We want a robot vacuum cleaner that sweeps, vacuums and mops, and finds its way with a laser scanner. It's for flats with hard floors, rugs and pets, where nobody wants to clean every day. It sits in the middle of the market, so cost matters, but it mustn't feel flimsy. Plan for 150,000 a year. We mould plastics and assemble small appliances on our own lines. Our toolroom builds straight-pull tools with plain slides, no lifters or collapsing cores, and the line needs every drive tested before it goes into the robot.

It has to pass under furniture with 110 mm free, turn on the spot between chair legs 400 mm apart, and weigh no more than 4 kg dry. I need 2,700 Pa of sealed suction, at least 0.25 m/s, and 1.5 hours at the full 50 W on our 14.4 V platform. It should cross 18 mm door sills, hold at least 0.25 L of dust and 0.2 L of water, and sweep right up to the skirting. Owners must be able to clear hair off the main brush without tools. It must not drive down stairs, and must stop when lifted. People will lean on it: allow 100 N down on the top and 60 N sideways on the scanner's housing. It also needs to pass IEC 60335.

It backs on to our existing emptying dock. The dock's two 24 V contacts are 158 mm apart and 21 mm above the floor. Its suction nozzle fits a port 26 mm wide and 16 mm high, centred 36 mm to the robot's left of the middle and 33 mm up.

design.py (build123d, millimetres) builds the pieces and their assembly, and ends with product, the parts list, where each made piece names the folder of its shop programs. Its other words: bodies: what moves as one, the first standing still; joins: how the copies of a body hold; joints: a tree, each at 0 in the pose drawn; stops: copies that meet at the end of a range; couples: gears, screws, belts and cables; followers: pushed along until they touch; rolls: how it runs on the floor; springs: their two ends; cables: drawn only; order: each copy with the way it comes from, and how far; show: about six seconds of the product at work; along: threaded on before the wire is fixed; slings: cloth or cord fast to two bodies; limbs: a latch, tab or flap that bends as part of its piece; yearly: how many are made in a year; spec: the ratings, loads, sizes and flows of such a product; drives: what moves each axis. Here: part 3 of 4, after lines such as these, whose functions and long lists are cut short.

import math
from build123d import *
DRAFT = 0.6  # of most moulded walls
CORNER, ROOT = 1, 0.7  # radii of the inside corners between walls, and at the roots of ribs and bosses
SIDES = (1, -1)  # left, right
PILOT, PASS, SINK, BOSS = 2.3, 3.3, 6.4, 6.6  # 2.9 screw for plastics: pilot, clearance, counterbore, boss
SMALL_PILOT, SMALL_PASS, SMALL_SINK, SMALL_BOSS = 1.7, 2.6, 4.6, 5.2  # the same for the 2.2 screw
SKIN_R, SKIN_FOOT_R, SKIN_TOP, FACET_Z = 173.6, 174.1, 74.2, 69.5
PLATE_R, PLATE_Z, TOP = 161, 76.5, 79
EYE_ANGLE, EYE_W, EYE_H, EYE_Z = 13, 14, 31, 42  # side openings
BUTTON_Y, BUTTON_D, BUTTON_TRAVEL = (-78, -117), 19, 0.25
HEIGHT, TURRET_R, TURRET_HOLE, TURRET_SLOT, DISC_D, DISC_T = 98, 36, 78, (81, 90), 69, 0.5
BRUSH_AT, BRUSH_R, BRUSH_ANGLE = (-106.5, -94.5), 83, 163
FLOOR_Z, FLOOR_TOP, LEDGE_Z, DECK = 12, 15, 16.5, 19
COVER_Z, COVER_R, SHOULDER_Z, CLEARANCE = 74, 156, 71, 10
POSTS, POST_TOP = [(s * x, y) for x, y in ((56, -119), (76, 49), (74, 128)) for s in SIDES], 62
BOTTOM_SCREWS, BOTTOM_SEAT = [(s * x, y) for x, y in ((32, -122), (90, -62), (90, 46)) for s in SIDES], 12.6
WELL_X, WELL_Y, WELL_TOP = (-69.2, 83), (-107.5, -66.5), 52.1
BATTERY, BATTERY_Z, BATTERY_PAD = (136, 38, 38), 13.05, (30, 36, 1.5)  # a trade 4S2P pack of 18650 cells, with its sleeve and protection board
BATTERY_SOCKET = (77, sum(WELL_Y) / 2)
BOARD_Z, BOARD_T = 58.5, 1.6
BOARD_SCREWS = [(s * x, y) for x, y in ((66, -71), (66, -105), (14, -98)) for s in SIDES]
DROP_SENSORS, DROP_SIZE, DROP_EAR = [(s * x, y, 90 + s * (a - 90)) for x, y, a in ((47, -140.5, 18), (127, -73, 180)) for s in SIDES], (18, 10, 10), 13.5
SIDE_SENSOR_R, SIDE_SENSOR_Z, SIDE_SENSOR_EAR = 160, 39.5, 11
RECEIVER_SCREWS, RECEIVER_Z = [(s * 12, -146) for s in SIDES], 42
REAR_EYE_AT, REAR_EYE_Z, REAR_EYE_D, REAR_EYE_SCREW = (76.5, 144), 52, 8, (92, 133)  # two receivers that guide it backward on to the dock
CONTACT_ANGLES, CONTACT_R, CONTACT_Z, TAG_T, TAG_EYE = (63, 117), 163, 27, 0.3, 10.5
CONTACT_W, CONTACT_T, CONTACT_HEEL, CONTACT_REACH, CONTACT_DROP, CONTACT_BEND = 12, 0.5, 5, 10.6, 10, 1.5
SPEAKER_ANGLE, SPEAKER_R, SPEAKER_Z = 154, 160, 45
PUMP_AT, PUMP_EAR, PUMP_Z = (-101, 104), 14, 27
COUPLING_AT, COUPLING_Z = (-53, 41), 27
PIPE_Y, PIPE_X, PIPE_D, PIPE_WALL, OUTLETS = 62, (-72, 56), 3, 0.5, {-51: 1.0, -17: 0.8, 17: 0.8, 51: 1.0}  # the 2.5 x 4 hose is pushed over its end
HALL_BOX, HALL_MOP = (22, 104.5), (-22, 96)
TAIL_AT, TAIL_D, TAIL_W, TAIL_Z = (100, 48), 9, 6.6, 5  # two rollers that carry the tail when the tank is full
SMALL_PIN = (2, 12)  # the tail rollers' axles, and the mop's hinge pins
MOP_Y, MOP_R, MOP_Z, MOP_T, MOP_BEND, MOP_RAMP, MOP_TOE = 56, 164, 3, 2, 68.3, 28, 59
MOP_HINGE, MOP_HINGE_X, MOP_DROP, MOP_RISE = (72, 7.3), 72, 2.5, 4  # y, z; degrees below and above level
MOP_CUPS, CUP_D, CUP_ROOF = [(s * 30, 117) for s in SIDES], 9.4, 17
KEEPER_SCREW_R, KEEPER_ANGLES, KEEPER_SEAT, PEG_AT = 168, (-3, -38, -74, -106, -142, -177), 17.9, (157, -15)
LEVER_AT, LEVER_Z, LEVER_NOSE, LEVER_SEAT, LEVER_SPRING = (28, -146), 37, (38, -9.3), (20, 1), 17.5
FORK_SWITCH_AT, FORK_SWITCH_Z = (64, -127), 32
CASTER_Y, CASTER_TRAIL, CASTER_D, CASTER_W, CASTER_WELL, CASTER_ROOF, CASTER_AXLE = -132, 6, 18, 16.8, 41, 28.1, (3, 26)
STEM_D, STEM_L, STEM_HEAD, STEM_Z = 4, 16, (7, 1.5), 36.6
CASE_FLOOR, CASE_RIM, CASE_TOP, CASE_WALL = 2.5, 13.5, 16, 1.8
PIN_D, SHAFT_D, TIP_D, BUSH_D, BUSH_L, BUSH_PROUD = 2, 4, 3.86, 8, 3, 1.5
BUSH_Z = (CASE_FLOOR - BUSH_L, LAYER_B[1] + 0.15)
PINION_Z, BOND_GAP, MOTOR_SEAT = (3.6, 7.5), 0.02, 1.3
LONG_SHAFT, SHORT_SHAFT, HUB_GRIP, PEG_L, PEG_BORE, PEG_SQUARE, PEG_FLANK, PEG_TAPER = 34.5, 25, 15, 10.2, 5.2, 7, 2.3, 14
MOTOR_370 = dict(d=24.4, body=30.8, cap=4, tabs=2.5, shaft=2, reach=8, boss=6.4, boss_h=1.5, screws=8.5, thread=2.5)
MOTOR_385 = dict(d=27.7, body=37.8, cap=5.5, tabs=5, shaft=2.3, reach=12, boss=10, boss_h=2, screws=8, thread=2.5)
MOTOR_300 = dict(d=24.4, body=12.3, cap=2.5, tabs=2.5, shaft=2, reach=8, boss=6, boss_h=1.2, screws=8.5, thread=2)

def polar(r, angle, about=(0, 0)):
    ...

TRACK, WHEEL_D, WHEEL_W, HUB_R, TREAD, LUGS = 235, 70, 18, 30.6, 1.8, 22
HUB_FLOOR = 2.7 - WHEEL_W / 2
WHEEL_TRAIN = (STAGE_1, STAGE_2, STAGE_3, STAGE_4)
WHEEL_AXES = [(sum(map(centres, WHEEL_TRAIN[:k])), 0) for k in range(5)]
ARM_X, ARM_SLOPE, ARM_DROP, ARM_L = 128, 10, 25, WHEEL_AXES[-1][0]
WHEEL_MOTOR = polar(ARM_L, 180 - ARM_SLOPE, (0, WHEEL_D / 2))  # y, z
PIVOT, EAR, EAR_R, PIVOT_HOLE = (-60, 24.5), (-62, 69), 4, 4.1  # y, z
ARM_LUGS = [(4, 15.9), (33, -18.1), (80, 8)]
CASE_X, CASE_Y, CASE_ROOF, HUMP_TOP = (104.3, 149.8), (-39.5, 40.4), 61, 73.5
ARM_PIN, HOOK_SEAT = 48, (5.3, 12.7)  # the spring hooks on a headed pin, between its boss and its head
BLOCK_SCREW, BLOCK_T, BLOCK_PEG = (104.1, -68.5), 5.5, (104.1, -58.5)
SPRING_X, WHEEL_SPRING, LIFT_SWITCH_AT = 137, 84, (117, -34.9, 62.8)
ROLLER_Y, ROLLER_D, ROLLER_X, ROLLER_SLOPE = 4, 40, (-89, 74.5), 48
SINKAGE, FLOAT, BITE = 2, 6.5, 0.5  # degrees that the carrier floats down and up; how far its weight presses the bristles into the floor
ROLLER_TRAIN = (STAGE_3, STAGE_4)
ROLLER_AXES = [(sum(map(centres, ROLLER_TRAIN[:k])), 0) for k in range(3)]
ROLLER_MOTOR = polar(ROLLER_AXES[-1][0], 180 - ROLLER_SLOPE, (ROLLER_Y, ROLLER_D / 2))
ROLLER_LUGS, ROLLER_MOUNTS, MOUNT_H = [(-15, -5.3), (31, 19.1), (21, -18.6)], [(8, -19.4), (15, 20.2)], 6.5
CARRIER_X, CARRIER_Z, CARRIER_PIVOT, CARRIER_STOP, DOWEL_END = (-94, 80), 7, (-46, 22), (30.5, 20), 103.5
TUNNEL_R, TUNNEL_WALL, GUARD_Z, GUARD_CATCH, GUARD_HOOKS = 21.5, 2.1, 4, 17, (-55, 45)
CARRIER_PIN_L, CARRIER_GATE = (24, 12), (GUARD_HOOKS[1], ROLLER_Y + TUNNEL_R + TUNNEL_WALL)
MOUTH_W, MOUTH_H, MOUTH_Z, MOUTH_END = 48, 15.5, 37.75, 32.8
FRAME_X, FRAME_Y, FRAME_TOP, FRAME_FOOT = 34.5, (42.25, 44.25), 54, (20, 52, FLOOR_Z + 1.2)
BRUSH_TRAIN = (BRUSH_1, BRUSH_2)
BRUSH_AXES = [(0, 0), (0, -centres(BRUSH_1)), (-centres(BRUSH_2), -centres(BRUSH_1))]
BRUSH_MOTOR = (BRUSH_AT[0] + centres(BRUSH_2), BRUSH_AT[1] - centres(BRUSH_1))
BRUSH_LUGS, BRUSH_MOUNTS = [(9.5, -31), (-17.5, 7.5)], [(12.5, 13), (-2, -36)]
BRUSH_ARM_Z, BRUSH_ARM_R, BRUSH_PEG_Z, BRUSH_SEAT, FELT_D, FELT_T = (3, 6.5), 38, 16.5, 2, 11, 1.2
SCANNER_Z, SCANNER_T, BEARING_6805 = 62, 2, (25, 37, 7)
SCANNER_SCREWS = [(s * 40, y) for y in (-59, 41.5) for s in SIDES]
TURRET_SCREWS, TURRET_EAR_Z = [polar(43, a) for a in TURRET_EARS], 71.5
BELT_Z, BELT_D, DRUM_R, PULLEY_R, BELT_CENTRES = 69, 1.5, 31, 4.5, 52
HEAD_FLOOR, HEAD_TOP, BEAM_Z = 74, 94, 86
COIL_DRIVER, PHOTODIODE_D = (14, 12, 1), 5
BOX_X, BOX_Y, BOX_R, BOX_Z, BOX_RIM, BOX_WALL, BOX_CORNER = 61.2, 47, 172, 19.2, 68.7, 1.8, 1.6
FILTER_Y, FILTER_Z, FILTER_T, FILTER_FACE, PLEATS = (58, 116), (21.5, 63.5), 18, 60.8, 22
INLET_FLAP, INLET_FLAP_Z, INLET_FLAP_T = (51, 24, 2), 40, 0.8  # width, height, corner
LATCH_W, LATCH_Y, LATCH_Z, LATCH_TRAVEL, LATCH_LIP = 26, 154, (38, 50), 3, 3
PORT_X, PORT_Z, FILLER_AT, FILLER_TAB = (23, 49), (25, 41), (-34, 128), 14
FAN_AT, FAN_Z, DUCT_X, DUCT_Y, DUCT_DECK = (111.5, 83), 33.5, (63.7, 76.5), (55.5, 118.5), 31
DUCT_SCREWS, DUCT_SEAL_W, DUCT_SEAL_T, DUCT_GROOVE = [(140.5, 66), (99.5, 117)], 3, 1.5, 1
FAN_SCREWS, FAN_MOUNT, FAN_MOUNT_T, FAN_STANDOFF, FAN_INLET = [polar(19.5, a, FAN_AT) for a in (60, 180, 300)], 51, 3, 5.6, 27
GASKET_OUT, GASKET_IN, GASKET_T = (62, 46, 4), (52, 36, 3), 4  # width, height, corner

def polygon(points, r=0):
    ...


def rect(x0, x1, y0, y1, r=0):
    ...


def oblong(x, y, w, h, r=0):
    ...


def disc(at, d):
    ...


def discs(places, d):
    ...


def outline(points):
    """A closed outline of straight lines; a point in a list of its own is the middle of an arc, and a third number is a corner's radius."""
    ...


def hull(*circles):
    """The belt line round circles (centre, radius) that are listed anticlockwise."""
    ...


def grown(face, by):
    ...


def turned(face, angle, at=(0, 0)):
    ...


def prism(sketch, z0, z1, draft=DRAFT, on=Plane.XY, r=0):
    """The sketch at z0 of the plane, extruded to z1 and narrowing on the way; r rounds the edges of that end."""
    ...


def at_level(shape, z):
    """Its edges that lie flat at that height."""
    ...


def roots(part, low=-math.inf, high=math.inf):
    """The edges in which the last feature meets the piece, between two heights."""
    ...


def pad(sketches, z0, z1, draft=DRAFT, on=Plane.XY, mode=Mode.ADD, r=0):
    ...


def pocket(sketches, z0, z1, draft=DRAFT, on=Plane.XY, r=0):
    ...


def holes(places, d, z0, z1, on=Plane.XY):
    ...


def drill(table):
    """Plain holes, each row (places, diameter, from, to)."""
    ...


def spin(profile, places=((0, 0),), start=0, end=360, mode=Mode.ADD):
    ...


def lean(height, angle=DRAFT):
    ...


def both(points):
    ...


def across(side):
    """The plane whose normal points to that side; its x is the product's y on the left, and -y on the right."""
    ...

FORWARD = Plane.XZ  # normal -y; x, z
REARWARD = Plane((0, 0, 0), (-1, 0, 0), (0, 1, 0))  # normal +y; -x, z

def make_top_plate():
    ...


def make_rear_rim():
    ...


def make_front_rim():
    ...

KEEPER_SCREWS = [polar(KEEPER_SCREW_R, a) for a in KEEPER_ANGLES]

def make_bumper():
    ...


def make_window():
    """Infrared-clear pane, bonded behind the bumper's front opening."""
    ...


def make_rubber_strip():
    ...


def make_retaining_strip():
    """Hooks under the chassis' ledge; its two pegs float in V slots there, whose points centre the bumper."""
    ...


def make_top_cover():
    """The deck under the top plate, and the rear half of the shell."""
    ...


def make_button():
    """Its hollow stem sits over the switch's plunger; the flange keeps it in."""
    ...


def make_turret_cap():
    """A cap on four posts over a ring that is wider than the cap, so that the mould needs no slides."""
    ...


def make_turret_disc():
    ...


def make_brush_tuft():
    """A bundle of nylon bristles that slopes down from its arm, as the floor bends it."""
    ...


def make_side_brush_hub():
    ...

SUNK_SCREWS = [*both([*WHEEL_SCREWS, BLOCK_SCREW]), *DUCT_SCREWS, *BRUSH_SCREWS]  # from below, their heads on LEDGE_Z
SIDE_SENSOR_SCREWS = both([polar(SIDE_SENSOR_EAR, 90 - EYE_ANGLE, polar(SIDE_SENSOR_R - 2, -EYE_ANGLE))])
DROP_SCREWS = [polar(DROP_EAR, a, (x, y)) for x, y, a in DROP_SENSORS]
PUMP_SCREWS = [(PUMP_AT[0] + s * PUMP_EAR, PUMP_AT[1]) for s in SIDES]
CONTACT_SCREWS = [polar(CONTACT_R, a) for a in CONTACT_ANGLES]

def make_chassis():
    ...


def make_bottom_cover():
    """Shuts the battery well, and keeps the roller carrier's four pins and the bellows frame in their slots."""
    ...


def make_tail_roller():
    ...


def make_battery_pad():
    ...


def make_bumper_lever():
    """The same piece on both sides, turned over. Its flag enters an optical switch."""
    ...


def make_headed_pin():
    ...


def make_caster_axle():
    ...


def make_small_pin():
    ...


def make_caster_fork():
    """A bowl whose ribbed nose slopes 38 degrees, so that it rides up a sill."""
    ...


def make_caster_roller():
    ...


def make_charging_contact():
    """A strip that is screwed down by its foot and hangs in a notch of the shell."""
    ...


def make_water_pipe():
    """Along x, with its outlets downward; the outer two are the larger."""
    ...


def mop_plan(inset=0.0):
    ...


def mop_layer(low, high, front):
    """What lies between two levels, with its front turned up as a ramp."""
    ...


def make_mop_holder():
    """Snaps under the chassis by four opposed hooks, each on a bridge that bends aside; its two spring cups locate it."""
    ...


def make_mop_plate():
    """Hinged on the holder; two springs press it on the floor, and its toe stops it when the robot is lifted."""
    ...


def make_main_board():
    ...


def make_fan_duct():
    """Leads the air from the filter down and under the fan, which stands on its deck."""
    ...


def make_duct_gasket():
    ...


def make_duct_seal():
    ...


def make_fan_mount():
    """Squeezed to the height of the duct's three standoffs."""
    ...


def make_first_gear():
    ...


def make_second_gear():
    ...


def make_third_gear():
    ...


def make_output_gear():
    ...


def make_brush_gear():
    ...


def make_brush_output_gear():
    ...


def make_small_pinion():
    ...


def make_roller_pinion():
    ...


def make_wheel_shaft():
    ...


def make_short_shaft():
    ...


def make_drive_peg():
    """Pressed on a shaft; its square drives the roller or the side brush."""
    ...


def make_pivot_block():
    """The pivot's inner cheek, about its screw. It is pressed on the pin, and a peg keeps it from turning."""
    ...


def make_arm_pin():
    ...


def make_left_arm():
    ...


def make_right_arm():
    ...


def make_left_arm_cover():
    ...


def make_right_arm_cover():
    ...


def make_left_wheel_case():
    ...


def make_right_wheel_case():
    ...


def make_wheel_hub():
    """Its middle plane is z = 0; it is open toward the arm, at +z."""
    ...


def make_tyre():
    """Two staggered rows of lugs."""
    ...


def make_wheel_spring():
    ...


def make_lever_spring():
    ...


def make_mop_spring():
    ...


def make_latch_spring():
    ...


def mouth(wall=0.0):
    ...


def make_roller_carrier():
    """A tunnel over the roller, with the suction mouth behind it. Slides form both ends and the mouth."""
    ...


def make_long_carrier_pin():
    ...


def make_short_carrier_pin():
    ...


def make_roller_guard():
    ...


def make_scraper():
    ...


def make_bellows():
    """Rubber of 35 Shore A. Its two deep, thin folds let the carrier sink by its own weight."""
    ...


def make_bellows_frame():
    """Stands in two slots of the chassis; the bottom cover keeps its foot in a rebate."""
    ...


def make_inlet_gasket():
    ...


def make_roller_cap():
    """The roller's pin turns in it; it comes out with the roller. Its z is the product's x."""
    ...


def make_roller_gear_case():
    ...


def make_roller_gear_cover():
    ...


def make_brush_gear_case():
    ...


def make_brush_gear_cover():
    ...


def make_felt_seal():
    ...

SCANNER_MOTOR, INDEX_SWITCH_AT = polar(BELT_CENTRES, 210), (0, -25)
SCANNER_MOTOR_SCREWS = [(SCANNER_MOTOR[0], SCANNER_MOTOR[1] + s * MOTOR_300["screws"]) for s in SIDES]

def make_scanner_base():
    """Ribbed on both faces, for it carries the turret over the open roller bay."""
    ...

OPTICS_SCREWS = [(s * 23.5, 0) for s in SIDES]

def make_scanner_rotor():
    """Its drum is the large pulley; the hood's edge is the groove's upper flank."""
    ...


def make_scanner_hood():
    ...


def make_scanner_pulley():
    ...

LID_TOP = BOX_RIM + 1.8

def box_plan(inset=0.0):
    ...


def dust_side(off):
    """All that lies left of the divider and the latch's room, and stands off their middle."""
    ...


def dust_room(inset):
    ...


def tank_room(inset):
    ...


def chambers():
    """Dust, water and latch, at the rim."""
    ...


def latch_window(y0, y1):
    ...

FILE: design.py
def box_windows():
    """What the slides cut: in front the inlet and the water valve's seat, at the left the filter's tapered pocket with its shoulder and finger notch, at the rear the latch's window and the emptying port."""
    front = [prism(mouth(), BOX_Y - 1, BOX_Y + 3, 0, REARWARD), prism(disc((-COUPLING_AT[0], COUPLING_Z), 7), BOX_Y - 1, BOX_Y + 3, 0, REARWARD)]
    left = [prism(grown(rect(*FILTER_Y, *FILTER_Z, 3), 0.2), BOX_X + 1, FILTER_FACE - FILTER_T, 1.2, Plane.YZ), prism(grown(rect(*FILTER_Y, *FILTER_Z, 3), -2.2), FILTER_FACE - FILTER_T + 1, FILTER_FACE - FILTER_T - 2.4, 0, Plane.YZ),
            prism(rect(FILTER_Y[1] - 2, FILTER_Y[1] + 7, FILTER_Z[0] + 2, FILTER_Z[1] - 2, 3), BOX_X + 1, FILTER_FACE - 6, 1.2, Plane.YZ)]
    rear = [latch_window(166, 180), prism(rect(-PORT_X[0], -PORT_X[1], *PORT_Z, 4), 159, 180, 0, REARWARD)]
    return front, left, rear


def make_box():
    floor = BOX_Z + BOX_WALL
    with BuildPart() as box:
        pad(box_plan(), BOX_RIM, BOX_Z, 0.55)
        fillet(at_level(box, BOX_Z).sort_by(Axis.Y)[:-1], 2)  # the rear edge lies behind the fascia
        pocket(chambers(), BOX_RIM, floor, 0.55, r=CORNER)
        pad(disc((0, LATCH_Y + 8.2), 7.2) - disc((0, LATCH_Y + 8.2), 4.4), floor, floor + 8)  # guides the latch's spring
        pad([oblong(s * (LATCH_W / 2 - 0.9), LATCH_Y + 8, 3.4, 1.8) for s in SIDES], floor, LATCH_Z[0] - LATCH_TRAVEL)  # and stop the latch
        x, (y0, y1) = FILTER_FACE - FILTER_T - 2.1, FILTER_Y
        pad(outline([(x, y0 - 2, 1.5), (BOX_X - 1.2, y0 - 2), (BOX_X - 1.2, y1 + 9), (FILTER_FACE - 8, y1 + 9, 1.5), (FILTER_FACE - 8, y1 + 2, CORNER), (x, y1 + 2, 1.5)]), floor, FILTER_Z[1] + 1.8)  # round the filter
        fillet(roots(box) - at_level(box, FILTER_Z[1] + 1.8), ROOT)
        pad(disc(HALL_BOX, 9), floor, floor + 3, 0)
        holes([HALL_BOX], 6.05, floor, floor + 3)
        add([w for group in box_windows() for w in group], mode=Mode.SUBTRACT)
    return box.part


def make_tank_lid():
    nail = (FILLER_AT[0], FILLER_AT[1] + FILLER_TAB)
    with BuildPart() as lid:
        pad((box_plan() - dust_side(-0.05)).face(), BOX_RIM, LID_TOP, 0)
        pad(tank_room(0.02) - tank_room(1.4), BOX_RIM, BOX_RIM - 2, 0)
        pad(hull((FILLER_AT, 11.5), (nail, 5.5)), BOX_RIM, BOX_RIM - 1.6, 0)
        pocket(hull((FILLER_AT, 10), (nail, 4)), BOX_RIM + 0.2, LID_TOP, 0)
        holes([FILLER_AT], 14, BOX_RIM - 1.6, LID_TOP)
        holes([(FILLER_AT[0], FILLER_AT[1] - 20)], 1, BOX_RIM, LID_TOP)  # vent
        pocket(rect(-8.4, 8.4, LATCH_Y + 0.6, LATCH_Y + 3.5), BOX_RIM, LID_TOP, 0)
    return lid.part


def make_dust_lid():
    with BuildPart() as lid:
        pad([(box_plan() & dust_side(0.15)).face(), rect(8, 26, BOX_Y - 3.5, BOX_Y + 2, 2)], BOX_RIM, LID_TOP, 0)  # with a tab for a finger
        pad(dust_room(2.8) - dust_room(4.2), BOX_RIM, BOX_RIM - 3, 0)
        pad([rect(x - 0.7, x + 0.7, BOX_Y + 5.2, y) for x, y in ((0, 112), (30, 163.8))], BOX_RIM, BOX_RIM - 2.5, 0)
    return lid.part


def make_lid_seal():
    """A band round the dust lid's lip, with a fin that the box's wall bends."""
    with BuildPart() as seal:
        pad(dust_room(1.4) - dust_room(2.8), BOX_RIM, BOX_RIM - 3, 0)
        pad(dust_room(-0.28) - dust_room(2.8), BOX_RIM - 2.15, BOX_RIM - 3, 0)
    return seal.part


def make_filler_plug():
    with BuildPart() as plug:
        pad(hull(((0, 0), 9.8), ((0, FILLER_TAB - 3.5), 2.8)), 0, -1.6, 0)
        spin([(0, -1.6), (7.3, -1.6), (7.3, -4.6), (6.4, -5.8), (5, -5.8), (5, -1.8), (0, -1.8)])
    return plug.part


def box_skin(z):
    return BOX_R - lean(BOX_RIM - z, 0.55)


def make_box_fascia():
    with BuildPart() as fascia:
        spin([(box_skin(LEDGE_Z), LEDGE_Z), (SKIN_FOOT_R + 0.1, LEDGE_Z), (SKIN_R + 0.05, LID_TOP), (box_skin(LID_TOP), LID_TOP)], start=60, end=120)
        pad(rect(-BOX_X + 0.2, BOX_X - 0.2, 140, 180), 0, TOP, 0, mode=Mode.INTERSECT)
        add(latch_window(166, 180), mode=Mode.SUBTRACT)
        pocket(rect(3 - PORT_X[0], -3 - PORT_X[1], PORT_Z[0] - 3, PORT_Z[1] + 7, 4), 159, 180, 0, REARWARD)
    return fascia.part


def make_emptying_flap():
    """Bonded along its top. The robot's suction holds it shut; the dock's pulls it open."""
    with BuildPart() as flap:
        spin([(box_skin(20), 20), (box_skin(20) + 1.2, 20), (box_skin(50) + 1.2, 50), (box_skin(50), 50)], start=65, end=88)
        pad(rect(2.5 - PORT_X[0], -2.5 - PORT_X[1], PORT_Z[0] - 2.5, PORT_Z[1] + 6.5, 3.5), 159, 180, 0, REARWARD, Mode.INTERSECT)
    return flap.part


def make_inlet_flap():
    """Bonded inside the box along its top. The air lifts it, and it keeps the dirt in when the fan stops or the box is carried."""
    with BuildPart() as flap:
        pad(oblong(0, 0, *INLET_FLAP), 0, INLET_FLAP_T, 0)
    return flap.part


def make_latch():
    """A finger presses its ledge down and draws the box by the lip; the hook stands in front of the top cover's shoulder."""
    low, ledge = LATCH_Z
    y0, half = LATCH_Y + 0.45, LATCH_W / 2 - 0.55
    with BuildPart() as latch:
        pad(rect(-half, half, y0, 168.9, 1.5), low, ledge)
        pad(rect(-half + 1.7, half - 1.7, y0 + 0.15, y0 + 3.05), ledge, BOX_RIM)
        pad(rect(-9, 9, 166.9, 168.7, 0.6), ledge, ledge + LATCH_LIP, 2)
        pad(polygon([(y0 + 0.4, BOX_RIM), (y0 + 2.8, BOX_RIM), (y0 + 2.75, SHOULDER_Z + 1.6), (y0 + 2.3, SHOULDER_Z + 1.6), (y0 + 0.43, SHOULDER_Z - 0.3)]), -8, 8, 0, Plane.YZ)
        pocket(rect(-half + 1.8, half - 1.8, y0 + 2, 167.2, 1), low, ledge - 2)
        pad(disc((0, LATCH_Y + 8.2), 7.2) - disc((0, LATCH_Y + 8.2), 4.4), ledge - 2, ledge - 8)
    return latch.part


# ---------------------------------------------------------------- bought parts, to their outside sizes

def tapping_screw(d, length):
    r, head, high = d / 2, d * 0.95, d * 0.83
    with BuildPart() as screw:
        spin([(0, -length), (r * 0.2, -length), (r, 0.8 * d - length), (r, 0), (head, 0), (head, high * 0.5), [(head * 0.9, high * 0.8)], (head * 0.65, high), (0, high)])
        pocket([oblong(0, 0, d, d / 4), oblong(0, 0, d / 4, d)], high * 0.45, high, 0)
    return screw.part


def pan_screw(d, length, head, high):
    with BuildPart() as screw:
        spin([(0, -length), (d * 0.38, -length), (d / 2, d * 0.12 - length), (d / 2, 0), (head / 2, 0), (head / 2, high * 0.45), [(head * 0.44, high * 0.77)], (head * 0.29, high), (0, high)])
        pocket([oblong(0, 0, d, d / 4), oblong(0, 0, d / 4, d)], high * 0.45, high, 0)
    return screw.part


def dowel(d, length, edge=None):
    with BuildPart() as pin:
        Cylinder(d / 2, length, align=(Align.CENTER, Align.CENTER, Align.MIN))
        chamfer(pin.edges().filter_by(GeomType.CIRCLE), edge or d / 10)
    return pin.part


def sleeve(bore, outside, length):
    with BuildPart() as ring:
        pad(disc((0, 0), outside) - disc((0, 0), bore), 0, length, 0)
    return ring.part

def motor_can(m, encoder=False):
    """Its front lies on z = 0, its screws and terminals along x."""
    with BuildPart() as motor:
        pad(disc((0, 0), m["d"]), 0, m["cap"] - m["body"], 0)
        fillet(motor.faces().sort_by(Axis.Z)[-1].edges(), 0.9)
        pad(disc((0, 0), m["d"] - 1), m["cap"] - m["body"], -m["body"], 0)
        pad(disc((0, 0), m["boss"]), -m["body"] - m["tabs"] / 2, m["boss_h"], 0)
        pad([oblong(s * m["d"] * 0.33, 0, 0.4, m["d"] * 0.1) for s in SIDES], -m["body"], -m["body"] - m["tabs"], 0)
        holes([(0, 0)], m["shaft"] + 0.04, -m["body"] - 5 if encoder else -m["boss_h"] - 1, m["boss_h"])
        holes([(s * m["screws"], 0) for s in SIDES], m["thread"], -3, 0)
    return motor.part


def motor_shaft(m, encoder=False):
    with BuildPart() as rotor:
        pad(disc((0, 0), m["shaft"]), -m["body"] - 7 if encoder else -m["boss_h"] - 0.9, m["reach"], 0)
        chamfer(rotor.edges().group_by(Axis.Z)[-1], 0.2)
        if encoder:  # the eight-pole disc
            pad(disc((0, 0), 13), -m["body"] - 6.5, -m["body"] - 4, 0)
    return rotor.part


def make_encoder_board():
    """Comes on the wheel motor's terminals, with the Hall sensor, the suppression capacitors and a plug."""
    z = -MOTOR_370["body"]
    with BuildPart() as board:
        pad(disc((0, 0), 23), z, z - 1.2, 0)
        pad([oblong(0, -7.8, 4, 1.6), oblong(0, 8.8, 9, 3.4)], z - 1.2, z - 5, 0)
        holes([(0, 0)], MOTOR_370["boss"] + 0.4, z - 2, z)
        pocket([oblong(s * MOTOR_370["d"] * 0.33, 0, 0.44, 2.5) for s in SIDES], z - 2, z, 0)
    return board.part


LIFT_HINGE, LIFT_SLOPE, LIFT_PINS = (-5.4, 5.3, 2.9), 12.5, (-5.08, 0, 5.08)  # subminiature microswitch, 12.8 x 6.5 x 5.8


def make_lift_switch():
    with BuildPart() as case:
        pad(rect(-6.4, 6.4, -1.5, 5), 0, 5.8, 0)
        chamfer(case.edges().filter_by(Axis.Z), 0.4)
        holes([(-3.25, 0), (3.25, 0)], 2, 0, 5.8)
        pocket(oblong(-1.5, 3.6, 2.5, 2.8), 2.05, 3.75, 0)
        pad(oblong(LIFT_HINGE[0], 5, 1.3, 1.4), 0, 5.8, 0)
        holes([LIFT_HINGE[:2]], 1.6, 1.2, 4.6)
        holes([LIFT_HINGE[:2]], 0.54, 0, 5.8)
        pad([rect(x - 0.25, x + 0.25, -5, -1.5) for x in LIFT_PINS], 2.3, 3.5, 0)
    return case.part


def make_lift_switch_lever():
    with BuildPart() as lever:
        pad([disc(LIFT_HINGE[:2], 0.9), turned(rect(0, 10.8, -0.15, 0.15), LIFT_SLOPE, LIFT_HINGE[:2])], 1.3, 4.5, 0)
        pad(disc(LIFT_HINGE[:2], 0.5), 0.1, 5.7, 0)
        pad(disc((1.5, 2.9), 1.6), 4, 6.06, 0, REARWARD)
    return lever.part


def make_tact_switch():
    with BuildPart() as body:
        pad(oblong(0, 0, 6, 6), 0, 3.5, 0)
        pad([oblong(0, s * 2.25, 9, 0.7) for s in SIDES], 0, 0.3, 0)
        holes([(0, 0)], 3.7, 2.2, 3.5)
    return body.part


def make_tact_plunger():
    with BuildPart() as plunger:
        pad(disc((0, 0), 3.5), 2.7, 5, 0)
        chamfer(plunger.faces().sort_by(Axis.Z)[-1].edges(), 0.15)
    return plunger.part


def make_battery():
    with BuildPart() as pack:
        pad(oblong(0, BATTERY[2] / 2, *BATTERY[1:], 9), -BATTERY[0] / 2, BATTERY[0] / 2, 0, Plane.YZ)
        fillet(pack.faces().filter_by(Axis.X).edges(), 1.5)
    return pack.part


def scroll(inset):
    turn = [polar(r - inset, a) for r, a in ((29.5, -40), (30.2, 25), (32, 90), (34, 180), (38, 270))]
    return outline([turn[0], [turn[1]], turn[2], [turn[3]], turn[4], (38 + inset, inset - 38), (38 + inset, turn[0][1] - inset * 1.6)])


def make_fan():
    """The scroll, with the inlet underneath, the outlet toward +x, and the motor and its driver on top."""
    with BuildPart() as fan:
        pad(scroll(0), 0, 23, 0)
        pocket(scroll(1.6), 5, 21.4, 0)
        pad(disc((0, 0), 48), 23, 27, 0)
        pad(disc((0, 0), 28), 27, 34, 0)
        pad(oblong(-16, -8, 6, 12), 27, 33, 0)
        holes([(0, 0)], 27, 0, 5)
        holes([(0, 0)], 3.05, 21, 31)
        holes([(x - FAN_AT[0], y - FAN_AT[1]) for x, y in FAN_SCREWS], 3, 0, 4.2)
    return fan.part


def make_impeller():
    blade = outline([polar(12, 0), [polar(19, -22)], polar(26, -52), polar(26, -49), [polar(19, -18)], polar(12, 5)])
    with BuildPart() as impeller:
        spin([(0, 12), (3, 12), (8, 19), (26, 19), (26, 20.4), (1.5, 20.4), (1.5, 30.5), (0, 30.5)])
        pad([turned(blade, a) for a in range(0, 360, 40)], 6.5, 19.5, 0)
    return impeller.part


def make_pump():
    """Along y, its two barbs toward -y, its ears' underside on z = -1."""
    with BuildPart() as pump:
        pad(disc((0, 0), 19), -20, -2, 0, REARWARD)
        pad(disc((0, 0), 15.5), -2, 22, 0, REARWARD)
        pad(discs([(4, 3), (-4, -3)], 3), -26, -20, 0, REARWARD)
        pad(oblong(0, 0, 2 * PUMP_EAR + 7, 8, 3), -1, 1, 0)
        holes([(s * PUMP_EAR, 0) for s in SIDES], PASS, -1, 1)
    return pump.part


def make_water_coupling():
    """An elbow: its probe passes through the tank's valve, its barb points up."""
    with BuildPart() as elbow:
        pad(oblong(0, 0, 7, 7, 1), -3.5, 3.5, 0)
        pad(disc((0, 0), 4), -10, -3.5, 0)
        pad(disc((0, 0), 3), 3.5, 10, 0)
        pad(disc((0, 0), 3), 3.5, 15, 0, REARWARD)
        holes([(0, 0)], 1.8, -1.2, 10)
        holes([(0, 0)], 1.6, 0, 15, REARWARD)
    return elbow.part


def make_tank_valve():
    """As the probe holds it open, which only its lip grips; it shuts when the box is drawn."""
    with BuildPart() as valve:
        spin([(2, -0.3), (4.4, -0.3), (4.4, 0.3), (3.75, 0.3), (3.75, 2.3), (4.4, 2.3), (3.2, 5), (2.1, 8), (1.4, 8), (1.4, 7.2), (1.8, 5.5)])
    return valve.part


def make_battery_socket():
    """Snaps into the well's roof, so that the battery is unplugged from below. Its flange lies on z = 0."""
    wing = [(4.2, -10), (5, -10), (6.5, -2.55), (5.7, -2.55), (4.2, -9)]
    with BuildPart() as socket:
        pad(oblong(0, 0, 8.6, 8.4), -10, 4, 0)
        pad(oblong(0, 0, 8.8, 11.8, 0.5), -2, 0, 0)
        pad(oblong(0, 0, 11, 14), 0, 1.2, 0)
        pad([polygon([(s * y, z) for y, z in wing[::s]]) for s in SIDES], -2, 2, 0, Plane.YZ)
    return socket.part


def make_solder_tag():
    with BuildPart() as tag:
        pad([disc((0, 0), 5.5), hull(((0, 0), 1.5), ((TAG_EYE, 0), 1.5))], 0, TAG_T, 0)
        drill([([(0, 0)], 3.2, 0, TAG_T), ([(TAG_EYE, 0)], 1.4, 0, TAG_T)])
    return tag.part


def make_speaker():
    with BuildPart() as speaker:
        spin([(0, -5), (6.75, -5), (6.75, -2.6), (11, -2.6), (14, -1), (14, 0), (12, 0), (5, -1.6), (0, -1)])
    return speaker.part


def make_drop_sensor():
    with BuildPart() as sensor:
        pad(oblong(0, 0, *DROP_SIZE[:2], 0.6), 0, DROP_SIZE[2], 0)
        pad(oblong(0, 0, DROP_SIZE[0] - 3.2, DROP_SIZE[1] - 3.2, 1), 0, -2.4, 0)
        pad(hull(((DROP_SIZE[0] / 2 - 2, 0), 3), ((DROP_EAR, 0), 3)), DROP_SIZE[2] - 2, DROP_SIZE[2], 0)
        holes([(DROP_EAR, 0)], PASS, 0, DROP_SIZE[2])
    return sensor.part


def make_side_sensor():
    """Looks along +x; the same either way up."""
    with BuildPart() as sensor:
        pad(rect(-4, 4, -6.5, 6.5, 1), -18, 18, 0)
        pad(hull(((-2, 3), 2), ((-2, SIDE_SENSOR_EAR), 3)), -1, 1, 0)
        pad(discs([(0, -7), (0, 7)], 7), 4, 4.5, 0, Plane.YZ)
        holes([(-2, SIDE_SENSOR_EAR)], PASS, -1, 1)
    return sensor.part


def make_dock_receiver():
    with BuildPart() as receiver:
        pad(rect(-20, 20, -159, -151, 1.5), 0, 14, 0)
        pad(rect(-16, 16, -152, -142, 1.5), 0, 2, 0)
        pad(discs([(x, 7) for x in (-12, 0, 12)], 6), 159, 160.5, 0, FORWARD)
        holes(RECEIVER_SCREWS, PASS, 0, 2)
    return receiver.part


def make_rear_receiver():
    """Looks along +y; the same either way up."""
    ear = (REAR_EYE_SCREW[0] - REAR_EYE_AT[0], REAR_EYE_SCREW[1] - REAR_EYE_AT[1])
    with BuildPart() as receiver:
        pad(oblong(0, 0, 11, 8, 1), -6, 6, 0)
        pad(hull(((3, -1), 2), (ear, 3)), -1, 1, 0)
        pad(disc((0, 0), 6), 4, 5.5, 0, REARWARD)
        holes([ear], PASS, -1, 1)
    return receiver.part


def make_fork_switch():
    with BuildPart() as switch:
        pad(rect(-3, 3, -11.5, -3.2), 0, 10, 0)
        pad(rect(-3, 3, -4, 3, 1), 0, 2, 0)
        pocket(rect(-4, 4, -12, -6), 2.8, 7.2, 0)
        holes([(0, 0)], PASS, 0, 2)
    return switch.part


def make_hall_sensor():
    with BuildPart() as sensor:
        pad(oblong(0, 0, 12, 8, 1), 0, 1, 0)
        pad(oblong(0, 0, 3, 1.6), 1, 2.1, 0)
    return sensor.part


def make_index_switch():
    with BuildPart() as switch:
        pad(oblong(0, 0, 5, 6), 0, 9, 0)
        pocket(oblong(0, 0, 6, 2.4), 5.5, 9, 0)
    return switch.part


def make_coil_driver():
    """Feeds the sending coil with alternating current. Its top lies on z = 0;"""
    width, depth, thick = COIL_DRIVER
    with BuildPart() as driver:
        pad(oblong(0, 0, width, depth, 1), 0, -thick, 0)
        pad([oblong(-2.5, 1.5, 4.9, 3.9), oblong(3.5, 1.5, 2.5, 3.2)], -thick, -thick - 1.6, 0)
        pad(disc((0, 0), PHOTODIODE_D), 0, 5, 0, r=2)
    return driver.part


def make_optics():
    """Laser, lens and line sensor on their board, which takes its power from the turning coil."""
    z = HEAD_FLOOR + 5
    with BuildPart() as optics:
        pad(disc((0, 0), 55) & rect(-30, 30, -15, 22), z, z + 1.6, 0)
        pad(rect(-18, 18, -13, 2, 1), z + 1.6, BEAM_Z + 4.8, 0)
        pad([disc((-11, BEAM_Z), 6), disc((10, BEAM_Z), 8)], 12, 25, 0, FORWARD)
        holes(OPTICS_SCREWS, SMALL_PASS, z, z + 1.6)
    return optics.part


def make_belt():
    r, small, d = DRUM_R + BELT_D / 2, PULLEY_R + BELT_D / 2, BELT_D
    path = hull(((0, 0), r), (SCANNER_MOTOR, small)).outer_wire()
    with BuildPart() as belt:
        with BuildSketch(Plane(path @ 0, z_dir=path % 0)):
            Circle(d / 2)
        sweep(path=path)
    return belt.part


ROLLER_L, CORE_R = ROLLER_X[1] - ROLLER_X[0], 12


def make_roller_core():
    """Along z from the pin's end; the square socket is at the other."""
    with BuildPart() as core:
        spin([(0, -2.4), (1.5, -2.4), (1.5, 4.4), (4, 4.4), (4, 0), (CORE_R + 0.7, 0), (CORE_R + 0.7, 2), (CORE_R, 2), (CORE_R, ROLLER_L - 2), (CORE_R + 0.7, ROLLER_L - 2), (CORE_R + 0.7, ROLLER_L), (6.8, ROLLER_L), (6.2, ROLLER_L - 1.9), (0, ROLLER_L - 1.9)])
        pocket(oblong(0, 0, PEG_SQUARE + 0.2, PEG_SQUARE + 0.2), ROLLER_L - 1.9, ROLLER_L - 7.8, 1)
    return core.part


def roller_row(root, tip, reach):
    """One row of a chevron that sweeps toward the middle."""
    section = polygon([(CORE_R + 0.01, -root / 2), (reach, -tip / 2), (reach, tip / 2), (CORE_R + 0.01, root / 2)]).translate((0, 0, ROLLER_L / 2))
    with BuildPart() as row:
        add([Solid.extrude_linear_with_rotation(section, (0, 0, ROLLER_L / 2), (0, 0, s * (ROLLER_L / 2 - 2.2)), s * 50) for s in SIDES])
    return row.part


def make_filter_frame():
    w, h = FILTER_Y[1] - FILTER_Y[0], FILTER_Z[1] - FILTER_Z[0]
    with BuildPart() as frame:
        pad(oblong(0, 0, w, h, 3) - oblong(0, 0, w - 5, h - 5), 0, FILTER_T, 0)
        pocket(oblong(w / 2, 0, 2.4, 20), FILTER_T - 4.5, FILTER_T - 2, 0)  # for a fingernail
    return frame.part


def make_filter_pleats():
    w, h, folds = FILTER_Y[1] - FILTER_Y[0] - 5, FILTER_Z[1] - FILTER_Z[0] - 5, 2 * PLEATS
    line = [(w * (k / folds - 0.5), 0.9 + (FILTER_T - 5.2) * (k % 2)) for k in range(folds + 1)]
    with BuildPart() as pleats:
        pad(polygon([*line, *((x, z + 3) for x, z in line[::-1])]), -h / 2, h / 2, 0, FORWARD)
    return pleats.part


def make_filter_mesh():
    """Keeps hair and fluff off the pleats."""
    with BuildPart() as mesh:
        pad(oblong(0, 0, FILTER_Y[1] - FILTER_Y[0] - 5, FILTER_Z[1] - FILTER_Z[0] - 5), 0.2, 0.6, 0)
    return mesh.part


def make_mop_cloth():
    with BuildPart() as cloth:
        add(mop_layer(0, MOP_Z, MOP_Y - 2) & prism(mop_plan(-1), 0, CLEARANCE - 1, 0))
    return cloth.part


# ---------------------------------------------------------------- places

HAND = {1: "left", -1: "right"}
UP, DOWN = (0, 0, 1), (0, 0, -1)
OVER = Rot(180, 0, 0)
ARM = {s: Plane((s * ARM_X, *WHEEL_MOTOR), (0, *polar(1, -ARM_SLOPE)), (s, 0, 0)).location for s in SIDES}
ROLLER_CASE = Plane((CARRIER_X[1], *ROLLER_MOTOR), (0, *polar(1, -ROLLER_SLOPE)), (1, 0, 0)).location
BRUSH_CASE = Plane((*BRUSH_MOTOR, DECK + CASE_TOP), (1, 0, 0), DOWN).location
ROLLER = Pos(ROLLER_X[0], ROLLER_Y, ROLLER_D / 2) * Plane.YZ.location
WHEEL_AT = Pos(ARM_L, 0, TRACK / 2 - ARM_X)
LIFT_SWITCH = {s: Pos(s * LIFT_SWITCH_AT[0], *LIFT_SWITCH_AT[1:]) * Rot(0, 0, 180) for s in SIDES}
LEVER = {s: Pos(s * LEVER_AT[0], LEVER_AT[1], LEVER_Z) * Rot(0, 90 - 90 * s, 0) for s in SIDES}
FILTER = Pos(FILTER_FACE - FILTER_T, sum(FILTER_Y) / 2, sum(FILTER_Z) / 2) * Plane.YZ.location
INLET_FLAP_AT = Pos(0, BOX_Y + BOX_WALL + lean(BOX_RIM - INLET_FLAP_Z, 0.55), INLET_FLAP_Z) * Rot(0.55, 0, 0) * REARWARD.location
FAN = Pos(*FAN_AT, FAN_Z)
TAILS = [Pos(*at, TAIL_Z) * Plane.YZ.location for at in both([TAIL_AT])]
TAGS = [Pos(*at, CONTACT_Z + CONTACT_T) * Rot(0, 0, a - 90 * s) for at, a, s in zip(CONTACT_SCREWS, CONTACT_ANGLES, SIDES)]
BOARD_TOP = BOARD_Z + BOARD_T
PEG_Z = DECK + CASE_TOP - BRUSH_PEG_Z


def meshed(axes, train):
    """The place of each gear of a train, turned so that its teeth stand in the gaps of the one before."""
    turn, places = 0, [Pos(*axes[0])]
    for a, b, (_, pinion_teeth, wheel_teeth) in zip(axes, axes[1:], train):
        line = math.degrees(math.atan2(b[1] - a[1], b[0] - a[0]))
        turn = line + 180 + 180 / wheel_teeth - (turn - line) * pinion_teeth / wheel_teeth
        places.append(Pos(*b) * Rot(0, 0, turn))
    return places


WHEEL_GEARS, ROLLER_GEARS, BRUSH_GEARS = meshed(WHEEL_AXES, WHEEL_TRAIN), meshed(ROLLER_AXES, ROLLER_TRAIN), meshed(BRUSH_AXES, BRUSH_TRAIN)
GEARBOXES = [(ARM[1], WHEEL_AXES, ARM_LUGS, MOTOR_370, 90), (ARM[-1], WHEEL_AXES, [(x, -y) for x, y in ARM_LUGS], MOTOR_370, 90),
             (ROLLER_CASE, ROLLER_AXES, ROLLER_LUGS, MOTOR_385, 90), (BRUSH_CASE, BRUSH_AXES, BRUSH_LUGS, MOTOR_370, 0)]

if __name__ == "__main__":
    screw, board_screw, small_screw, cover_screw = tapping_screw(2.9, 9.5), tapping_screw(2.9, 6.5), tapping_screw(2.2, 6.5), tapping_screw(2.2, 9.5)
    motor_screw, scanner_screw, fan_screw = pan_screw(2.5, 4, 5, 2.1), pan_screw(2, 4, 4, 1.6), pan_screw(3, 8, 5.6, 2.4)
    gear_pin, bush, headed_pin, tuft, button = dowel(PIN_D, 14), sleeve(SHAFT_D + 0.03, BUSH_D, BUSH_L), make_headed_pin(), make_brush_tuft(), make_button()
    small_pinion, first_gear, second_gear, third_gear, last_gear = make_small_pinion(), make_first_gear(), make_second_gear(), make_third_gear(), make_output_gear()
    wheel_motor, wheel_rotor, encoder = motor_can(MOTOR_370, True), motor_shaft(MOTOR_370, True), make_encoder_board()
    hub, tyre, wheel_shaft, short_shaft, peg, block, wheel_spring = make_wheel_hub(), make_tyre(), make_wheel_shaft(), make_short_shaft(), make_drive_peg(), make_pivot_block(), make_wheel_spring()
    lever, lever_spring, fork_switch, lift_switch, lift_lever = make_bumper_lever(), make_lever_spring(), make_fork_switch(), make_lift_switch(), make_lift_switch_lever()
    drop_sensor, side_sensor, hall, magnet, contact, battery_pad = make_drop_sensor(), make_side_sensor(), make_hall_sensor(), dowel(6, 3, 0.15), make_charging_contact(), make_battery_pad()
    blade, bristles, tact, plunger = roller_row(1.8, 1, ROLLER_D / 2 + BITE - 0.2), roller_row(2.4, 4, ROLLER_D / 2 + BITE - 0.1), make_tact_switch(), make_tact_plunger()
    arm_pin, long_pin, short_pin, tag = make_arm_pin(), make_long_carrier_pin(), make_short_carrier_pin(), make_solder_tag()
    tail_roller, small_pin, mop_spring, rear_receiver = make_tail_roller(), make_small_pin(), make_mop_spring(), make_rear_receiver()
    assembly = Compound(children=[
        make_chassis(),  # Chassis-1
        make_bottom_cover(),  # Bottom cover-1
        make_top_cover(),  # Top cover-1
        make_top_plate(),  # Top plate-1
        make_rear_rim(),  # Rear rim-1
        *[Pos(0, y, 0) * button for y in BUTTON_Y],  # Button
        *[Pos(*at, POST_TOP - 2.4) * OVER * screw for at in POSTS],  # Top cover screw
        *[Pos(*at, BOTTOM_SEAT) * OVER * screw for at in BOTTOM_SCREWS],  # Bottom cover screw
        *[Pos(*at, LEDGE_Z) * OVER * screw for at in SUNK_SCREWS],  # Module screw

        make_bumper(),  # Bumper-1
        make_front_rim(),  # Front rim-1
        make_window(),  # Window-1
        make_rubber_strip(),  # Rubber strip-1
        make_retaining_strip(),  # Retaining strip-1
        *[Pos(*at, KEEPER_SEAT) * OVER * small_screw for at in KEEPER_SCREWS],  # Bumper screw
        *[LEVER[s] * lever for s in SIDES],  # Bumper lever
        *[Pos(s * (LEVER_AT[0] + LEVER_SEAT[0]), LEVER_AT[1] + LEVER_SEAT[1], LEVER_Z) * REARWARD.location * lever_spring for s in SIDES],  # Lever spring
        *[place * headed_pin for place in (*(Pos(*at, LEVER_Z + 3.2) for at in both([LEVER_AT])), Pos(0, CASTER_Y, STEM_Z), *(Pos(s * (ARM_X + HOOK_SEAT[1]), *EAR) * across(s).location for s in SIDES))],  # Headed pin
        *[Pos(*at, FORK_SWITCH_Z) * fork_switch for at in both([FORK_SWITCH_AT])],  # Bumper switch

        Pos(0, CASTER_Y) * make_caster_fork(),  # Caster fork-1
        Pos(0, CASTER_Y + CASTER_TRAIL, CASTER_D / 2) * Plane.YZ.location * make_caster_roller(),  # Caster roller-1
        Pos(-CASTER_AXLE[1] / 2, CASTER_Y + CASTER_TRAIL, CASTER_D / 2) * Plane.YZ.location * make_caster_axle(),  # Caster axle-1
        *[place * tail_roller for place in TAILS],  # Tail roller
        *[Pos(s * (x - SMALL_PIN[1] / 2), y, z) * across(s).location * small_pin for x, y, z in ((*TAIL_AT, TAIL_Z), (MOP_HINGE_X, *MOP_HINGE)) for s in SIDES],  # Small pin

        make_left_wheel_case(),  # Left wheel case-1
        make_right_wheel_case(),  # Right wheel case-1
        ARM[1] * make_left_arm(),  # Left arm-1
        ARM[-1] * make_right_arm(),  # Right arm-1
        ARM[1] * make_left_arm_cover(),  # Left arm cover-1
        ARM[-1] * make_right_arm_cover(),  # Right arm cover-1
        *[Pos(*at) * block for at in both([BLOCK_SCREW])],  # Pivot block
        *[Pos(s * (CASE_X[1] - ARM_PIN), *PIVOT) * across(s).location * arm_pin for s in SIDES],  # Arm pin
        *[ARM[s] * Rot(0, 0, 90) * wheel_motor for s in SIDES],  # Wheel motor
        *[ARM[s] * wheel_rotor for s in SIDES],  # Wheel motor shaft
        *[ARM[s] * Rot(0, 0, 90) * encoder for s in SIDES],  # Wheel encoder
        *[place * small_pinion for place in (ARM[1], ARM[-1], BRUSH_CASE)],  # Small pinion
        *[ARM[s] * WHEEL_GEARS[1] * first_gear for s in SIDES],  # First gear
        *[ARM[s] * WHEEL_GEARS[2] * second_gear for s in SIDES],  # Second gear
        *[place * third_gear for place in (ARM[1] * WHEEL_GEARS[3], ARM[-1] * WHEEL_GEARS[3], ROLLER_CASE * ROLLER_GEARS[1])],  # Third gear
        *[place * last_gear for place in (ARM[1] * WHEEL_GEARS[4], ARM[-1] * WHEEL_GEARS[4], ROLLER_CASE * ROLLER_GEARS[2])],  # Output gear
        *[ARM[s] * WHEEL_AT * Pos(0, 0, HUB_FLOOR) * wheel_shaft for s in SIDES],  # Wheel shaft
        *[ARM[s] * WHEEL_AT * hub for s in SIDES],  # Wheel hub
        *[ARM[s] * WHEEL_AT * Rot(0, 0, ARM_SLOPE + 90 * s) * tyre for s in SIDES],  # Tyre
        *[Pos(s * SPRING_X, EAR[0] + 2.1, EAR[1]) * REARWARD.location * wheel_spring for s in SIDES],  # Wheel spring
        *[LIFT_SWITCH[s] * lift_switch for s in SIDES],  # Lift switch
        *[LIFT_SWITCH[s] * lift_lever for s in SIDES],  # Lift switch lever
        *[place * Pos(*at, 1) * gear_pin for place, axes, *_ in GEARBOXES for at in axes[1:-1]],  # Gear pin
        *[place * Pos(*axes[-1], z) * bush for place, axes, *_ in GEARBOXES for z in BUSH_Z],  # Bush
        *[place * Pos(*at, CASE_TOP) * cover_screw for place, _, lugs, *_ in GEARBOXES for at in lugs],  # Gear cover screw
        *[place * Pos(*polar(s * motor["screws"], turn), MOTOR_SEAT) * motor_screw for place, _, _, motor, turn in GEARBOXES for s in SIDES],  # Motor screw

        make_roller_carrier(),  # Roller carrier-1
        make_roller_guard(),  # Roller guard-1
        Pos(0, ROLLER_Y + 19.5, GUARD_Z) * make_scraper(),  # Scraper-1
        make_bellows(),  # Bellows-1
        make_bellows_frame(),  # Bellows frame-1
        Pos(0, FRAME_Y[1], MOUTH_Z) * REARWARD.location * make_inlet_gasket(),  # Inlet gasket-1
        Plane.YZ.location * make_roller_cap(),  # Roller cap-1
        ROLLER * make_roller_core(),  # Roller core-1
        *[ROLLER * Rot(0, 0, a) * blade for a in (0, 120, 240)],  # Roller blade
        *[ROLLER * Rot(0, 0, a) * bristles for a in (60, 180, 300)],  # Roller bristles
        *[Pos(DOWEL_END - CARRIER_PIN_L[0], *at) * Plane.YZ.location * long_pin for at in (CARRIER_PIVOT, CARRIER_STOP)],  # Long carrier pin
        *[Pos(-DOWEL_END, *at) * Plane.YZ.location * short_pin for at in (CARRIER_PIVOT, CARRIER_STOP)],  # Short carrier pin
        ROLLER_CASE * make_roller_gear_case(),  # Roller gear case-1
        ROLLER_CASE * make_roller_gear_cover(),  # Roller gear cover-1
        ROLLER_CASE * Rot(0, 0, 90) * motor_can(MOTOR_385),  # Roller motor-1
        ROLLER_CASE * motor_shaft(MOTOR_385),  # Roller motor shaft-1
        ROLLER_CASE * make_roller_pinion(),  # Roller pinion-1
        *[ROLLER_CASE * Pos(*at, MOUNT_H + 2) * screw for at in ROLLER_MOUNTS],  # Roller case screw
        *[ROLLER_CASE * Pos(*ROLLER_AXES[2], -1.8 - PEG_BORE) * short_shaft, BRUSH_CASE * Pos(*BRUSH_AXES[2], PEG_Z + PEG_BORE) * OVER * short_shaft],  # Short shaft
        *[ROLLER_CASE * Pos(*ROLLER_AXES[2], -1.8) * Rot(0, 0, ROLLER_SLOPE) * OVER * peg, Pos(*BRUSH_AT, BRUSH_PEG_Z) * Rot(0, 0, BRUSH_ANGLE) * OVER * peg],  # Drive peg

        BRUSH_CASE * make_brush_gear_case(),  # Brush gear case-1
        BRUSH_CASE * make_brush_gear_cover(),  # Brush gear cover-1
        BRUSH_CASE * motor_can(MOTOR_370),  # Brush motor-1
        BRUSH_CASE * motor_shaft(MOTOR_370),  # Brush motor shaft-1
        BRUSH_CASE * BRUSH_GEARS[1] * make_brush_gear(),  # Brush gear-1
        BRUSH_CASE * BRUSH_GEARS[2] * make_brush_output_gear(),  # Brush output gear-1
        Pos(*BRUSH_AT, BRUSH_PEG_Z) * make_felt_seal(),  # Felt seal-1
        Pos(*BRUSH_AT) * Rot(0, 0, BRUSH_ANGLE) * make_side_brush_hub(),  # Side brush hub-1
        *[Pos(*BRUSH_AT) * Rot(0, 0, BRUSH_ANGLE + a) * tuft for a in (0, 120, 240)],  # Bristle tuft
        Pos(*BRUSH_AT, BRUSH_PEG_Z - PEG_L - BRUSH_SEAT) * OVER * small_screw,  # Side brush screw-1

        make_scanner_base(),  # Scanner base-1
        make_scanner_rotor(),  # Scanner rotor-1
        make_scanner_hood(),  # Scanner hood-1
        make_optics(),  # Scanner optics-1
        Pos(0, 0, SCANNER_Z + SCANNER_T) * sleeve(29.3, *BEARING_6805[1:]),  # Scanner bearing outer ring-1
        Pos(0, 0, SCANNER_Z + SCANNER_T) * sleeve(BEARING_6805[0], 28.8, BEARING_6805[2]),  # Scanner bearing inner ring-1
        Pos(0, 0, SCANNER_Z + SCANNER_T) * sleeve(7, 17.5, 3.5),  # Sending coil-1
        Pos(0, 0, SCANNER_Z) * make_coil_driver(),  # Coil driver-1
        Pos(0, 0, BELT_Z - 0.5) * sleeve(7, 21.1, 3.5),  # Receiving coil-1
        Pos(*INDEX_SWITCH_AT, SCANNER_Z) * make_index_switch(),  # Index switch-1
        Pos(*SCANNER_MOTOR, SCANNER_Z) * Rot(0, 0, 90) * motor_can(MOTOR_300),  # Scanner motor-1
        Pos(*SCANNER_MOTOR, SCANNER_Z) * motor_shaft(MOTOR_300),  # Scanner motor shaft-1
        Pos(*SCANNER_MOTOR) * make_scanner_pulley(),  # Scanner pulley-1
        Pos(0, 0, BELT_Z) * make_belt(),  # Scanner belt-1
        *[Pos(*at, SCANNER_Z + SCANNER_T) * scanner_screw for at in SCANNER_MOTOR_SCREWS],  # Scanner motor screw
        *[Pos(*at, HEAD_FLOOR + 6.6) * small_screw for at in OPTICS_SCREWS],  # Optics screw
        *[Pos(*at, SCANNER_Z + SCANNER_T) * screw for at in SCANNER_SCREWS],  # Scanner screw
        make_turret_cap(),  # Turret cap-1
        Pos(0, 0, HEIGHT - DISC_T) * make_turret_disc(),  # Turret disc-1
        *[Pos(*at, TURRET_EAR_Z + 2) * small_screw for at in TURRET_SCREWS],  # Turret screw

        make_box(),  # Box-1
        make_tank_lid(),  # Tank lid-1
        make_dust_lid(),  # Dust lid-1
        make_lid_seal(),  # Lid seal-1
        make_box_fascia(),  # Box fascia-1
        make_emptying_flap(),  # Emptying flap-1
        make_latch(),  # Latch-1
        Pos(0, LATCH_Y + 8.2, BOX_Z + BOX_WALL) * make_latch_spring(),  # Latch spring-1
        Pos(*FILLER_AT, LID_TOP) * make_filler_plug(),  # Filler plug-1
        Pos(COUPLING_AT[0], BOX_Y, COUPLING_Z) * REARWARD.location * make_tank_valve(),  # Tank valve-1
        FILTER * make_filter_frame(),  # Filter frame-1
        FILTER * make_filter_pleats(),  # Filter pleats-1
        FILTER * make_filter_mesh(),  # Filter mesh-1
        INLET_FLAP_AT * make_inlet_flap(),  # Inlet flap-1
        *[Pos(*HALL_BOX, BOX_Z + BOX_WALL) * magnet, Pos(*HALL_MOP, FLOOR_Z - 3.2) * magnet],  # Magnet

        make_fan_duct(),  # Fan duct-1

        Pos(DUCT_X[0] - GASKET_T, sum(FILTER_Y) / 2, sum(FILTER_Z) / 2) * Plane.YZ.location * make_duct_gasket(),  # Duct gasket-1
        Pos(0, 0, DECK - DUCT_GROOVE) * make_duct_seal(),  # Duct seal-1
        Pos(*FAN_AT, DUCT_DECK) * make_fan_mount(),  # Fan mount-1
        FAN * make_fan(),  # Fan-1
        FAN * make_impeller(),  # Fan impeller-1
        *[Pos(*at, DUCT_DECK - 2) * OVER * fan_screw for at in FAN_SCREWS],  # Fan screw

        Pos(*PUMP_AT, PUMP_Z) * make_pump(),  # Water pump-1
        Pos(*COUPLING_AT, COUPLING_Z) * make_water_coupling(),  # Water coupling-1
        Pos(0, PIPE_Y, FLOOR_TOP + PIPE_D / 2) * make_water_pipe(),  # Water pipe-1
        Pos(PIPE_X[1] - 3.5, PIPE_Y, FLOOR_TOP + PIPE_D / 2) * Plane.YZ.location * dowel(2.3, 5),  # Pipe plug-1
        make_mop_holder(),  # Mop holder-1
        *[Pos(*at, MOP_Z + MOP_T) * mop_spring for at in MOP_CUPS],  # Mop spring
        make_mop_plate(),  # Mop plate-1
        make_mop_cloth(),  # Mop cloth-1

        Pos(0, sum(WELL_Y) / 2, BATTERY_Z) * make_battery(),  # Battery-1
        *[Pos(s * 45, sum(WELL_Y) / 2, z) * battery_pad for z in (FLOOR_Z, WELL_TOP - BATTERY_PAD[2]) for s in SIDES],  # Battery pad
        Pos(*BATTERY_SOCKET, WELL_TOP + 2.5) * make_battery_socket(),  # Battery socket-1
        Pos(0, 0, BOARD_Z) * make_main_board(),  # Main board-1
        *[Pos(*at, BOARD_TOP) * board_screw for at in BOARD_SCREWS],  # Board screw
        *[Pos(0, y, BOARD_TOP) * tact for y in BUTTON_Y],  # Button switch
        *[Pos(0, y, BOARD_TOP) * plunger for y in BUTTON_Y],  # Button switch plunger
        *[Pos(x, y, DECK) * Rot(0, 0, a) * drop_sensor for x, y, a in DROP_SENSORS],  # Drop sensor
        *[Pos(*at, DECK + DROP_SIZE[2]) * screw for at in DROP_SCREWS],  # Sensor screw
        *[Rot(0, 0, -90 + s * (90 - EYE_ANGLE)) * Pos(SIDE_SENSOR_R, 0, SIDE_SENSOR_Z) * Rot(90 - 90 * s, 0, 0) * side_sensor for s in SIDES],  # Side sensor
        Pos(0, 0, RECEIVER_Z) * make_dock_receiver(),  # Dock receiver-1
        *[Pos(s * REAR_EYE_AT[0], REAR_EYE_AT[1], REAR_EYE_Z) * Rot(0, 90 - 90 * s, 0) * rear_receiver for s in SIDES],  # Rear receiver
        *[Pos(*at, FLOOR_TOP) * hall for at in (HALL_BOX, HALL_MOP)],  # Hall sensor
        Rot(0, 0, SPEAKER_ANGLE) * Pos(SPEAKER_R + lean(SPEAKER_Z - DECK + 1) - 0.02, 0, SPEAKER_Z) * Rot(0, 90 + DRAFT, 0) * make_speaker(),  # Speaker-1
        *[Pos(*at, CONTACT_Z) * Rot(0, 0, a) * contact for at, a in zip(CONTACT_SCREWS, CONTACT_ANGLES)],  # Charging contact
        *[place * tag for place in TAGS],  # Solder tag
        *[Pos(*at, z) * screw for places, z in ((both([FORK_SWITCH_AT]), FORK_SWITCH_Z + 2), (SIDE_SENSOR_SCREWS, SIDE_SENSOR_Z + 1), (RECEIVER_SCREWS, RECEIVER_Z + 2), (PUMP_SCREWS, PUMP_Z + 1), (CONTACT_SCREWS, CONTACT_Z + CONTACT_T + TAG_T), (both([REAR_EYE_SCREW]), REAR_EYE_Z + 1)) for at in places],  # Fixing screw
    ])


# ---------------------------------------------------------------- the product

def copies(name, *numbers):
    return [f"{name}-{n}" for n in numbers]


def some(name, first, last):
    return copies(name, *range(first, last + 1))


def one(*names):
    return [f"{name}-1" for name in names]


def made(name, material, finish, **more):
    return {name: {"folder": name.lower().replace(" ", "_"), "material": material, "finish": finish, **more}}


def unit(bought, material, finish, grams, **more):
    return {"bought": bought, "material": material, "finish": finish, "grams": grams, **more}


def motor_threads(m):
    return [{"male": False, "d": m["thread"], "pitch": {2: 0.4, 2.5: 0.45}[m["thread"]], "from": [s * m["screws"], 0, 0], "to": [s * m["screws"], 0, -3]} for s in SIDES]


def hinge(name, on, at, axis, **more):
    return {"name": name, "type": "hinge", "on": on, "moves": name, "at": list(at), "axis": list(axis), **more}


def slide(name, on, at, axis, travel, **more):
    return {"name": name, "type": "slide", "on": on, "moves": name, "at": list(at), "axis": list(axis), "range": [0, travel], **more}


def spot(place, *at):
    return tuple((place * Pos(*at)).position)


def put(names, way=None, travel=40, **more):
    return {"put": [names] if isinstance(names, str) else names, **({"from": list(way), "travel": travel} if way else {}), **more}


def group(name, *steps):
    return {"group": name, "steps": list(steps)}


BLACK, GLOSS, BLUE, WHITE, GREY, SMOKE = "#17181a plastic", "#030304 paint", "#2f62b8 paint", "white plastic", "dark grey plastic", "clear"
WHEEL_MOTOR_NAME, BRUSH_MOTOR_NAME = "brushed DC motor 370, 14.4 V 8 W, 6000 rpm, with 8-pole Hall encoder and suppression capacitors", "brushed DC motor 370, 14.4 V 8 W, 6000 rpm, with suppression capacitors"
ROLLER_MOTOR_NAME, SCANNER_MOTOR_NAME = "small brushed DC motor 385, 12 V, 9500 rpm", "small brushed DC motor 300, 3.7 V, 4300 rpm"
FAN_NAME, ROLLER_NAME = "brushless DC motor with centrifugal blower fan, 14.4 V 30 W, 18000 rpm at full flow, 23000 rpm and 2700 Pa sealed, with driver and speed encoder output", "roller brush 41 x 164, nylon bristles and rubber blades"
LIFT_NAME, TACT_NAME, FILTER_NAME = "snap-action lever microswitch 12.8 x 6.5, 30 V 0.1 A, solder pins", "tactile switch 6 x 6 x 5, surface mount, 1.6 N", "pleated HEPA filter 58 x 42 x 18 with mesh prefilter and soft frame"
X_AXIS = (1, 0, 0)
FLAP_ROOT = (sum(PORT_X) / 2, math.sqrt(BOX_R ** 2 - (sum(PORT_X) / 2) ** 2), PORT_Z[1] + 1)
INLET_HINGE = INLET_FLAP[1] / 2 - 4

pieces = {
    **made("Chassis", "PC-ABS V0", BLACK), **made("Bottom cover", "PC-ABS V0", BLACK), **made("Top cover", "PC-ABS", BLACK), **made("Top plate", "PC", GLOSS),
    **made("Rear rim", "ABS", BLUE), **made("Front rim", "ABS", BLUE), **made("Button", "PC", "#0a0a0c plastic"), **made("Bumper", "PC-ABS", BLACK),
    **made("Window", "PC", "#0b0508 plastic"), **made("Rubber strip", "TPU", "black rubber"), **made("Retaining strip", "ABS", BLACK), **made("Bumper lever", "acetal (POM)", WHITE),
    **made("Lever spring", "stainless steel 304", "stainless steel"), **made("Headed pin", "cold-heading steel C10C", "zinc steel"),
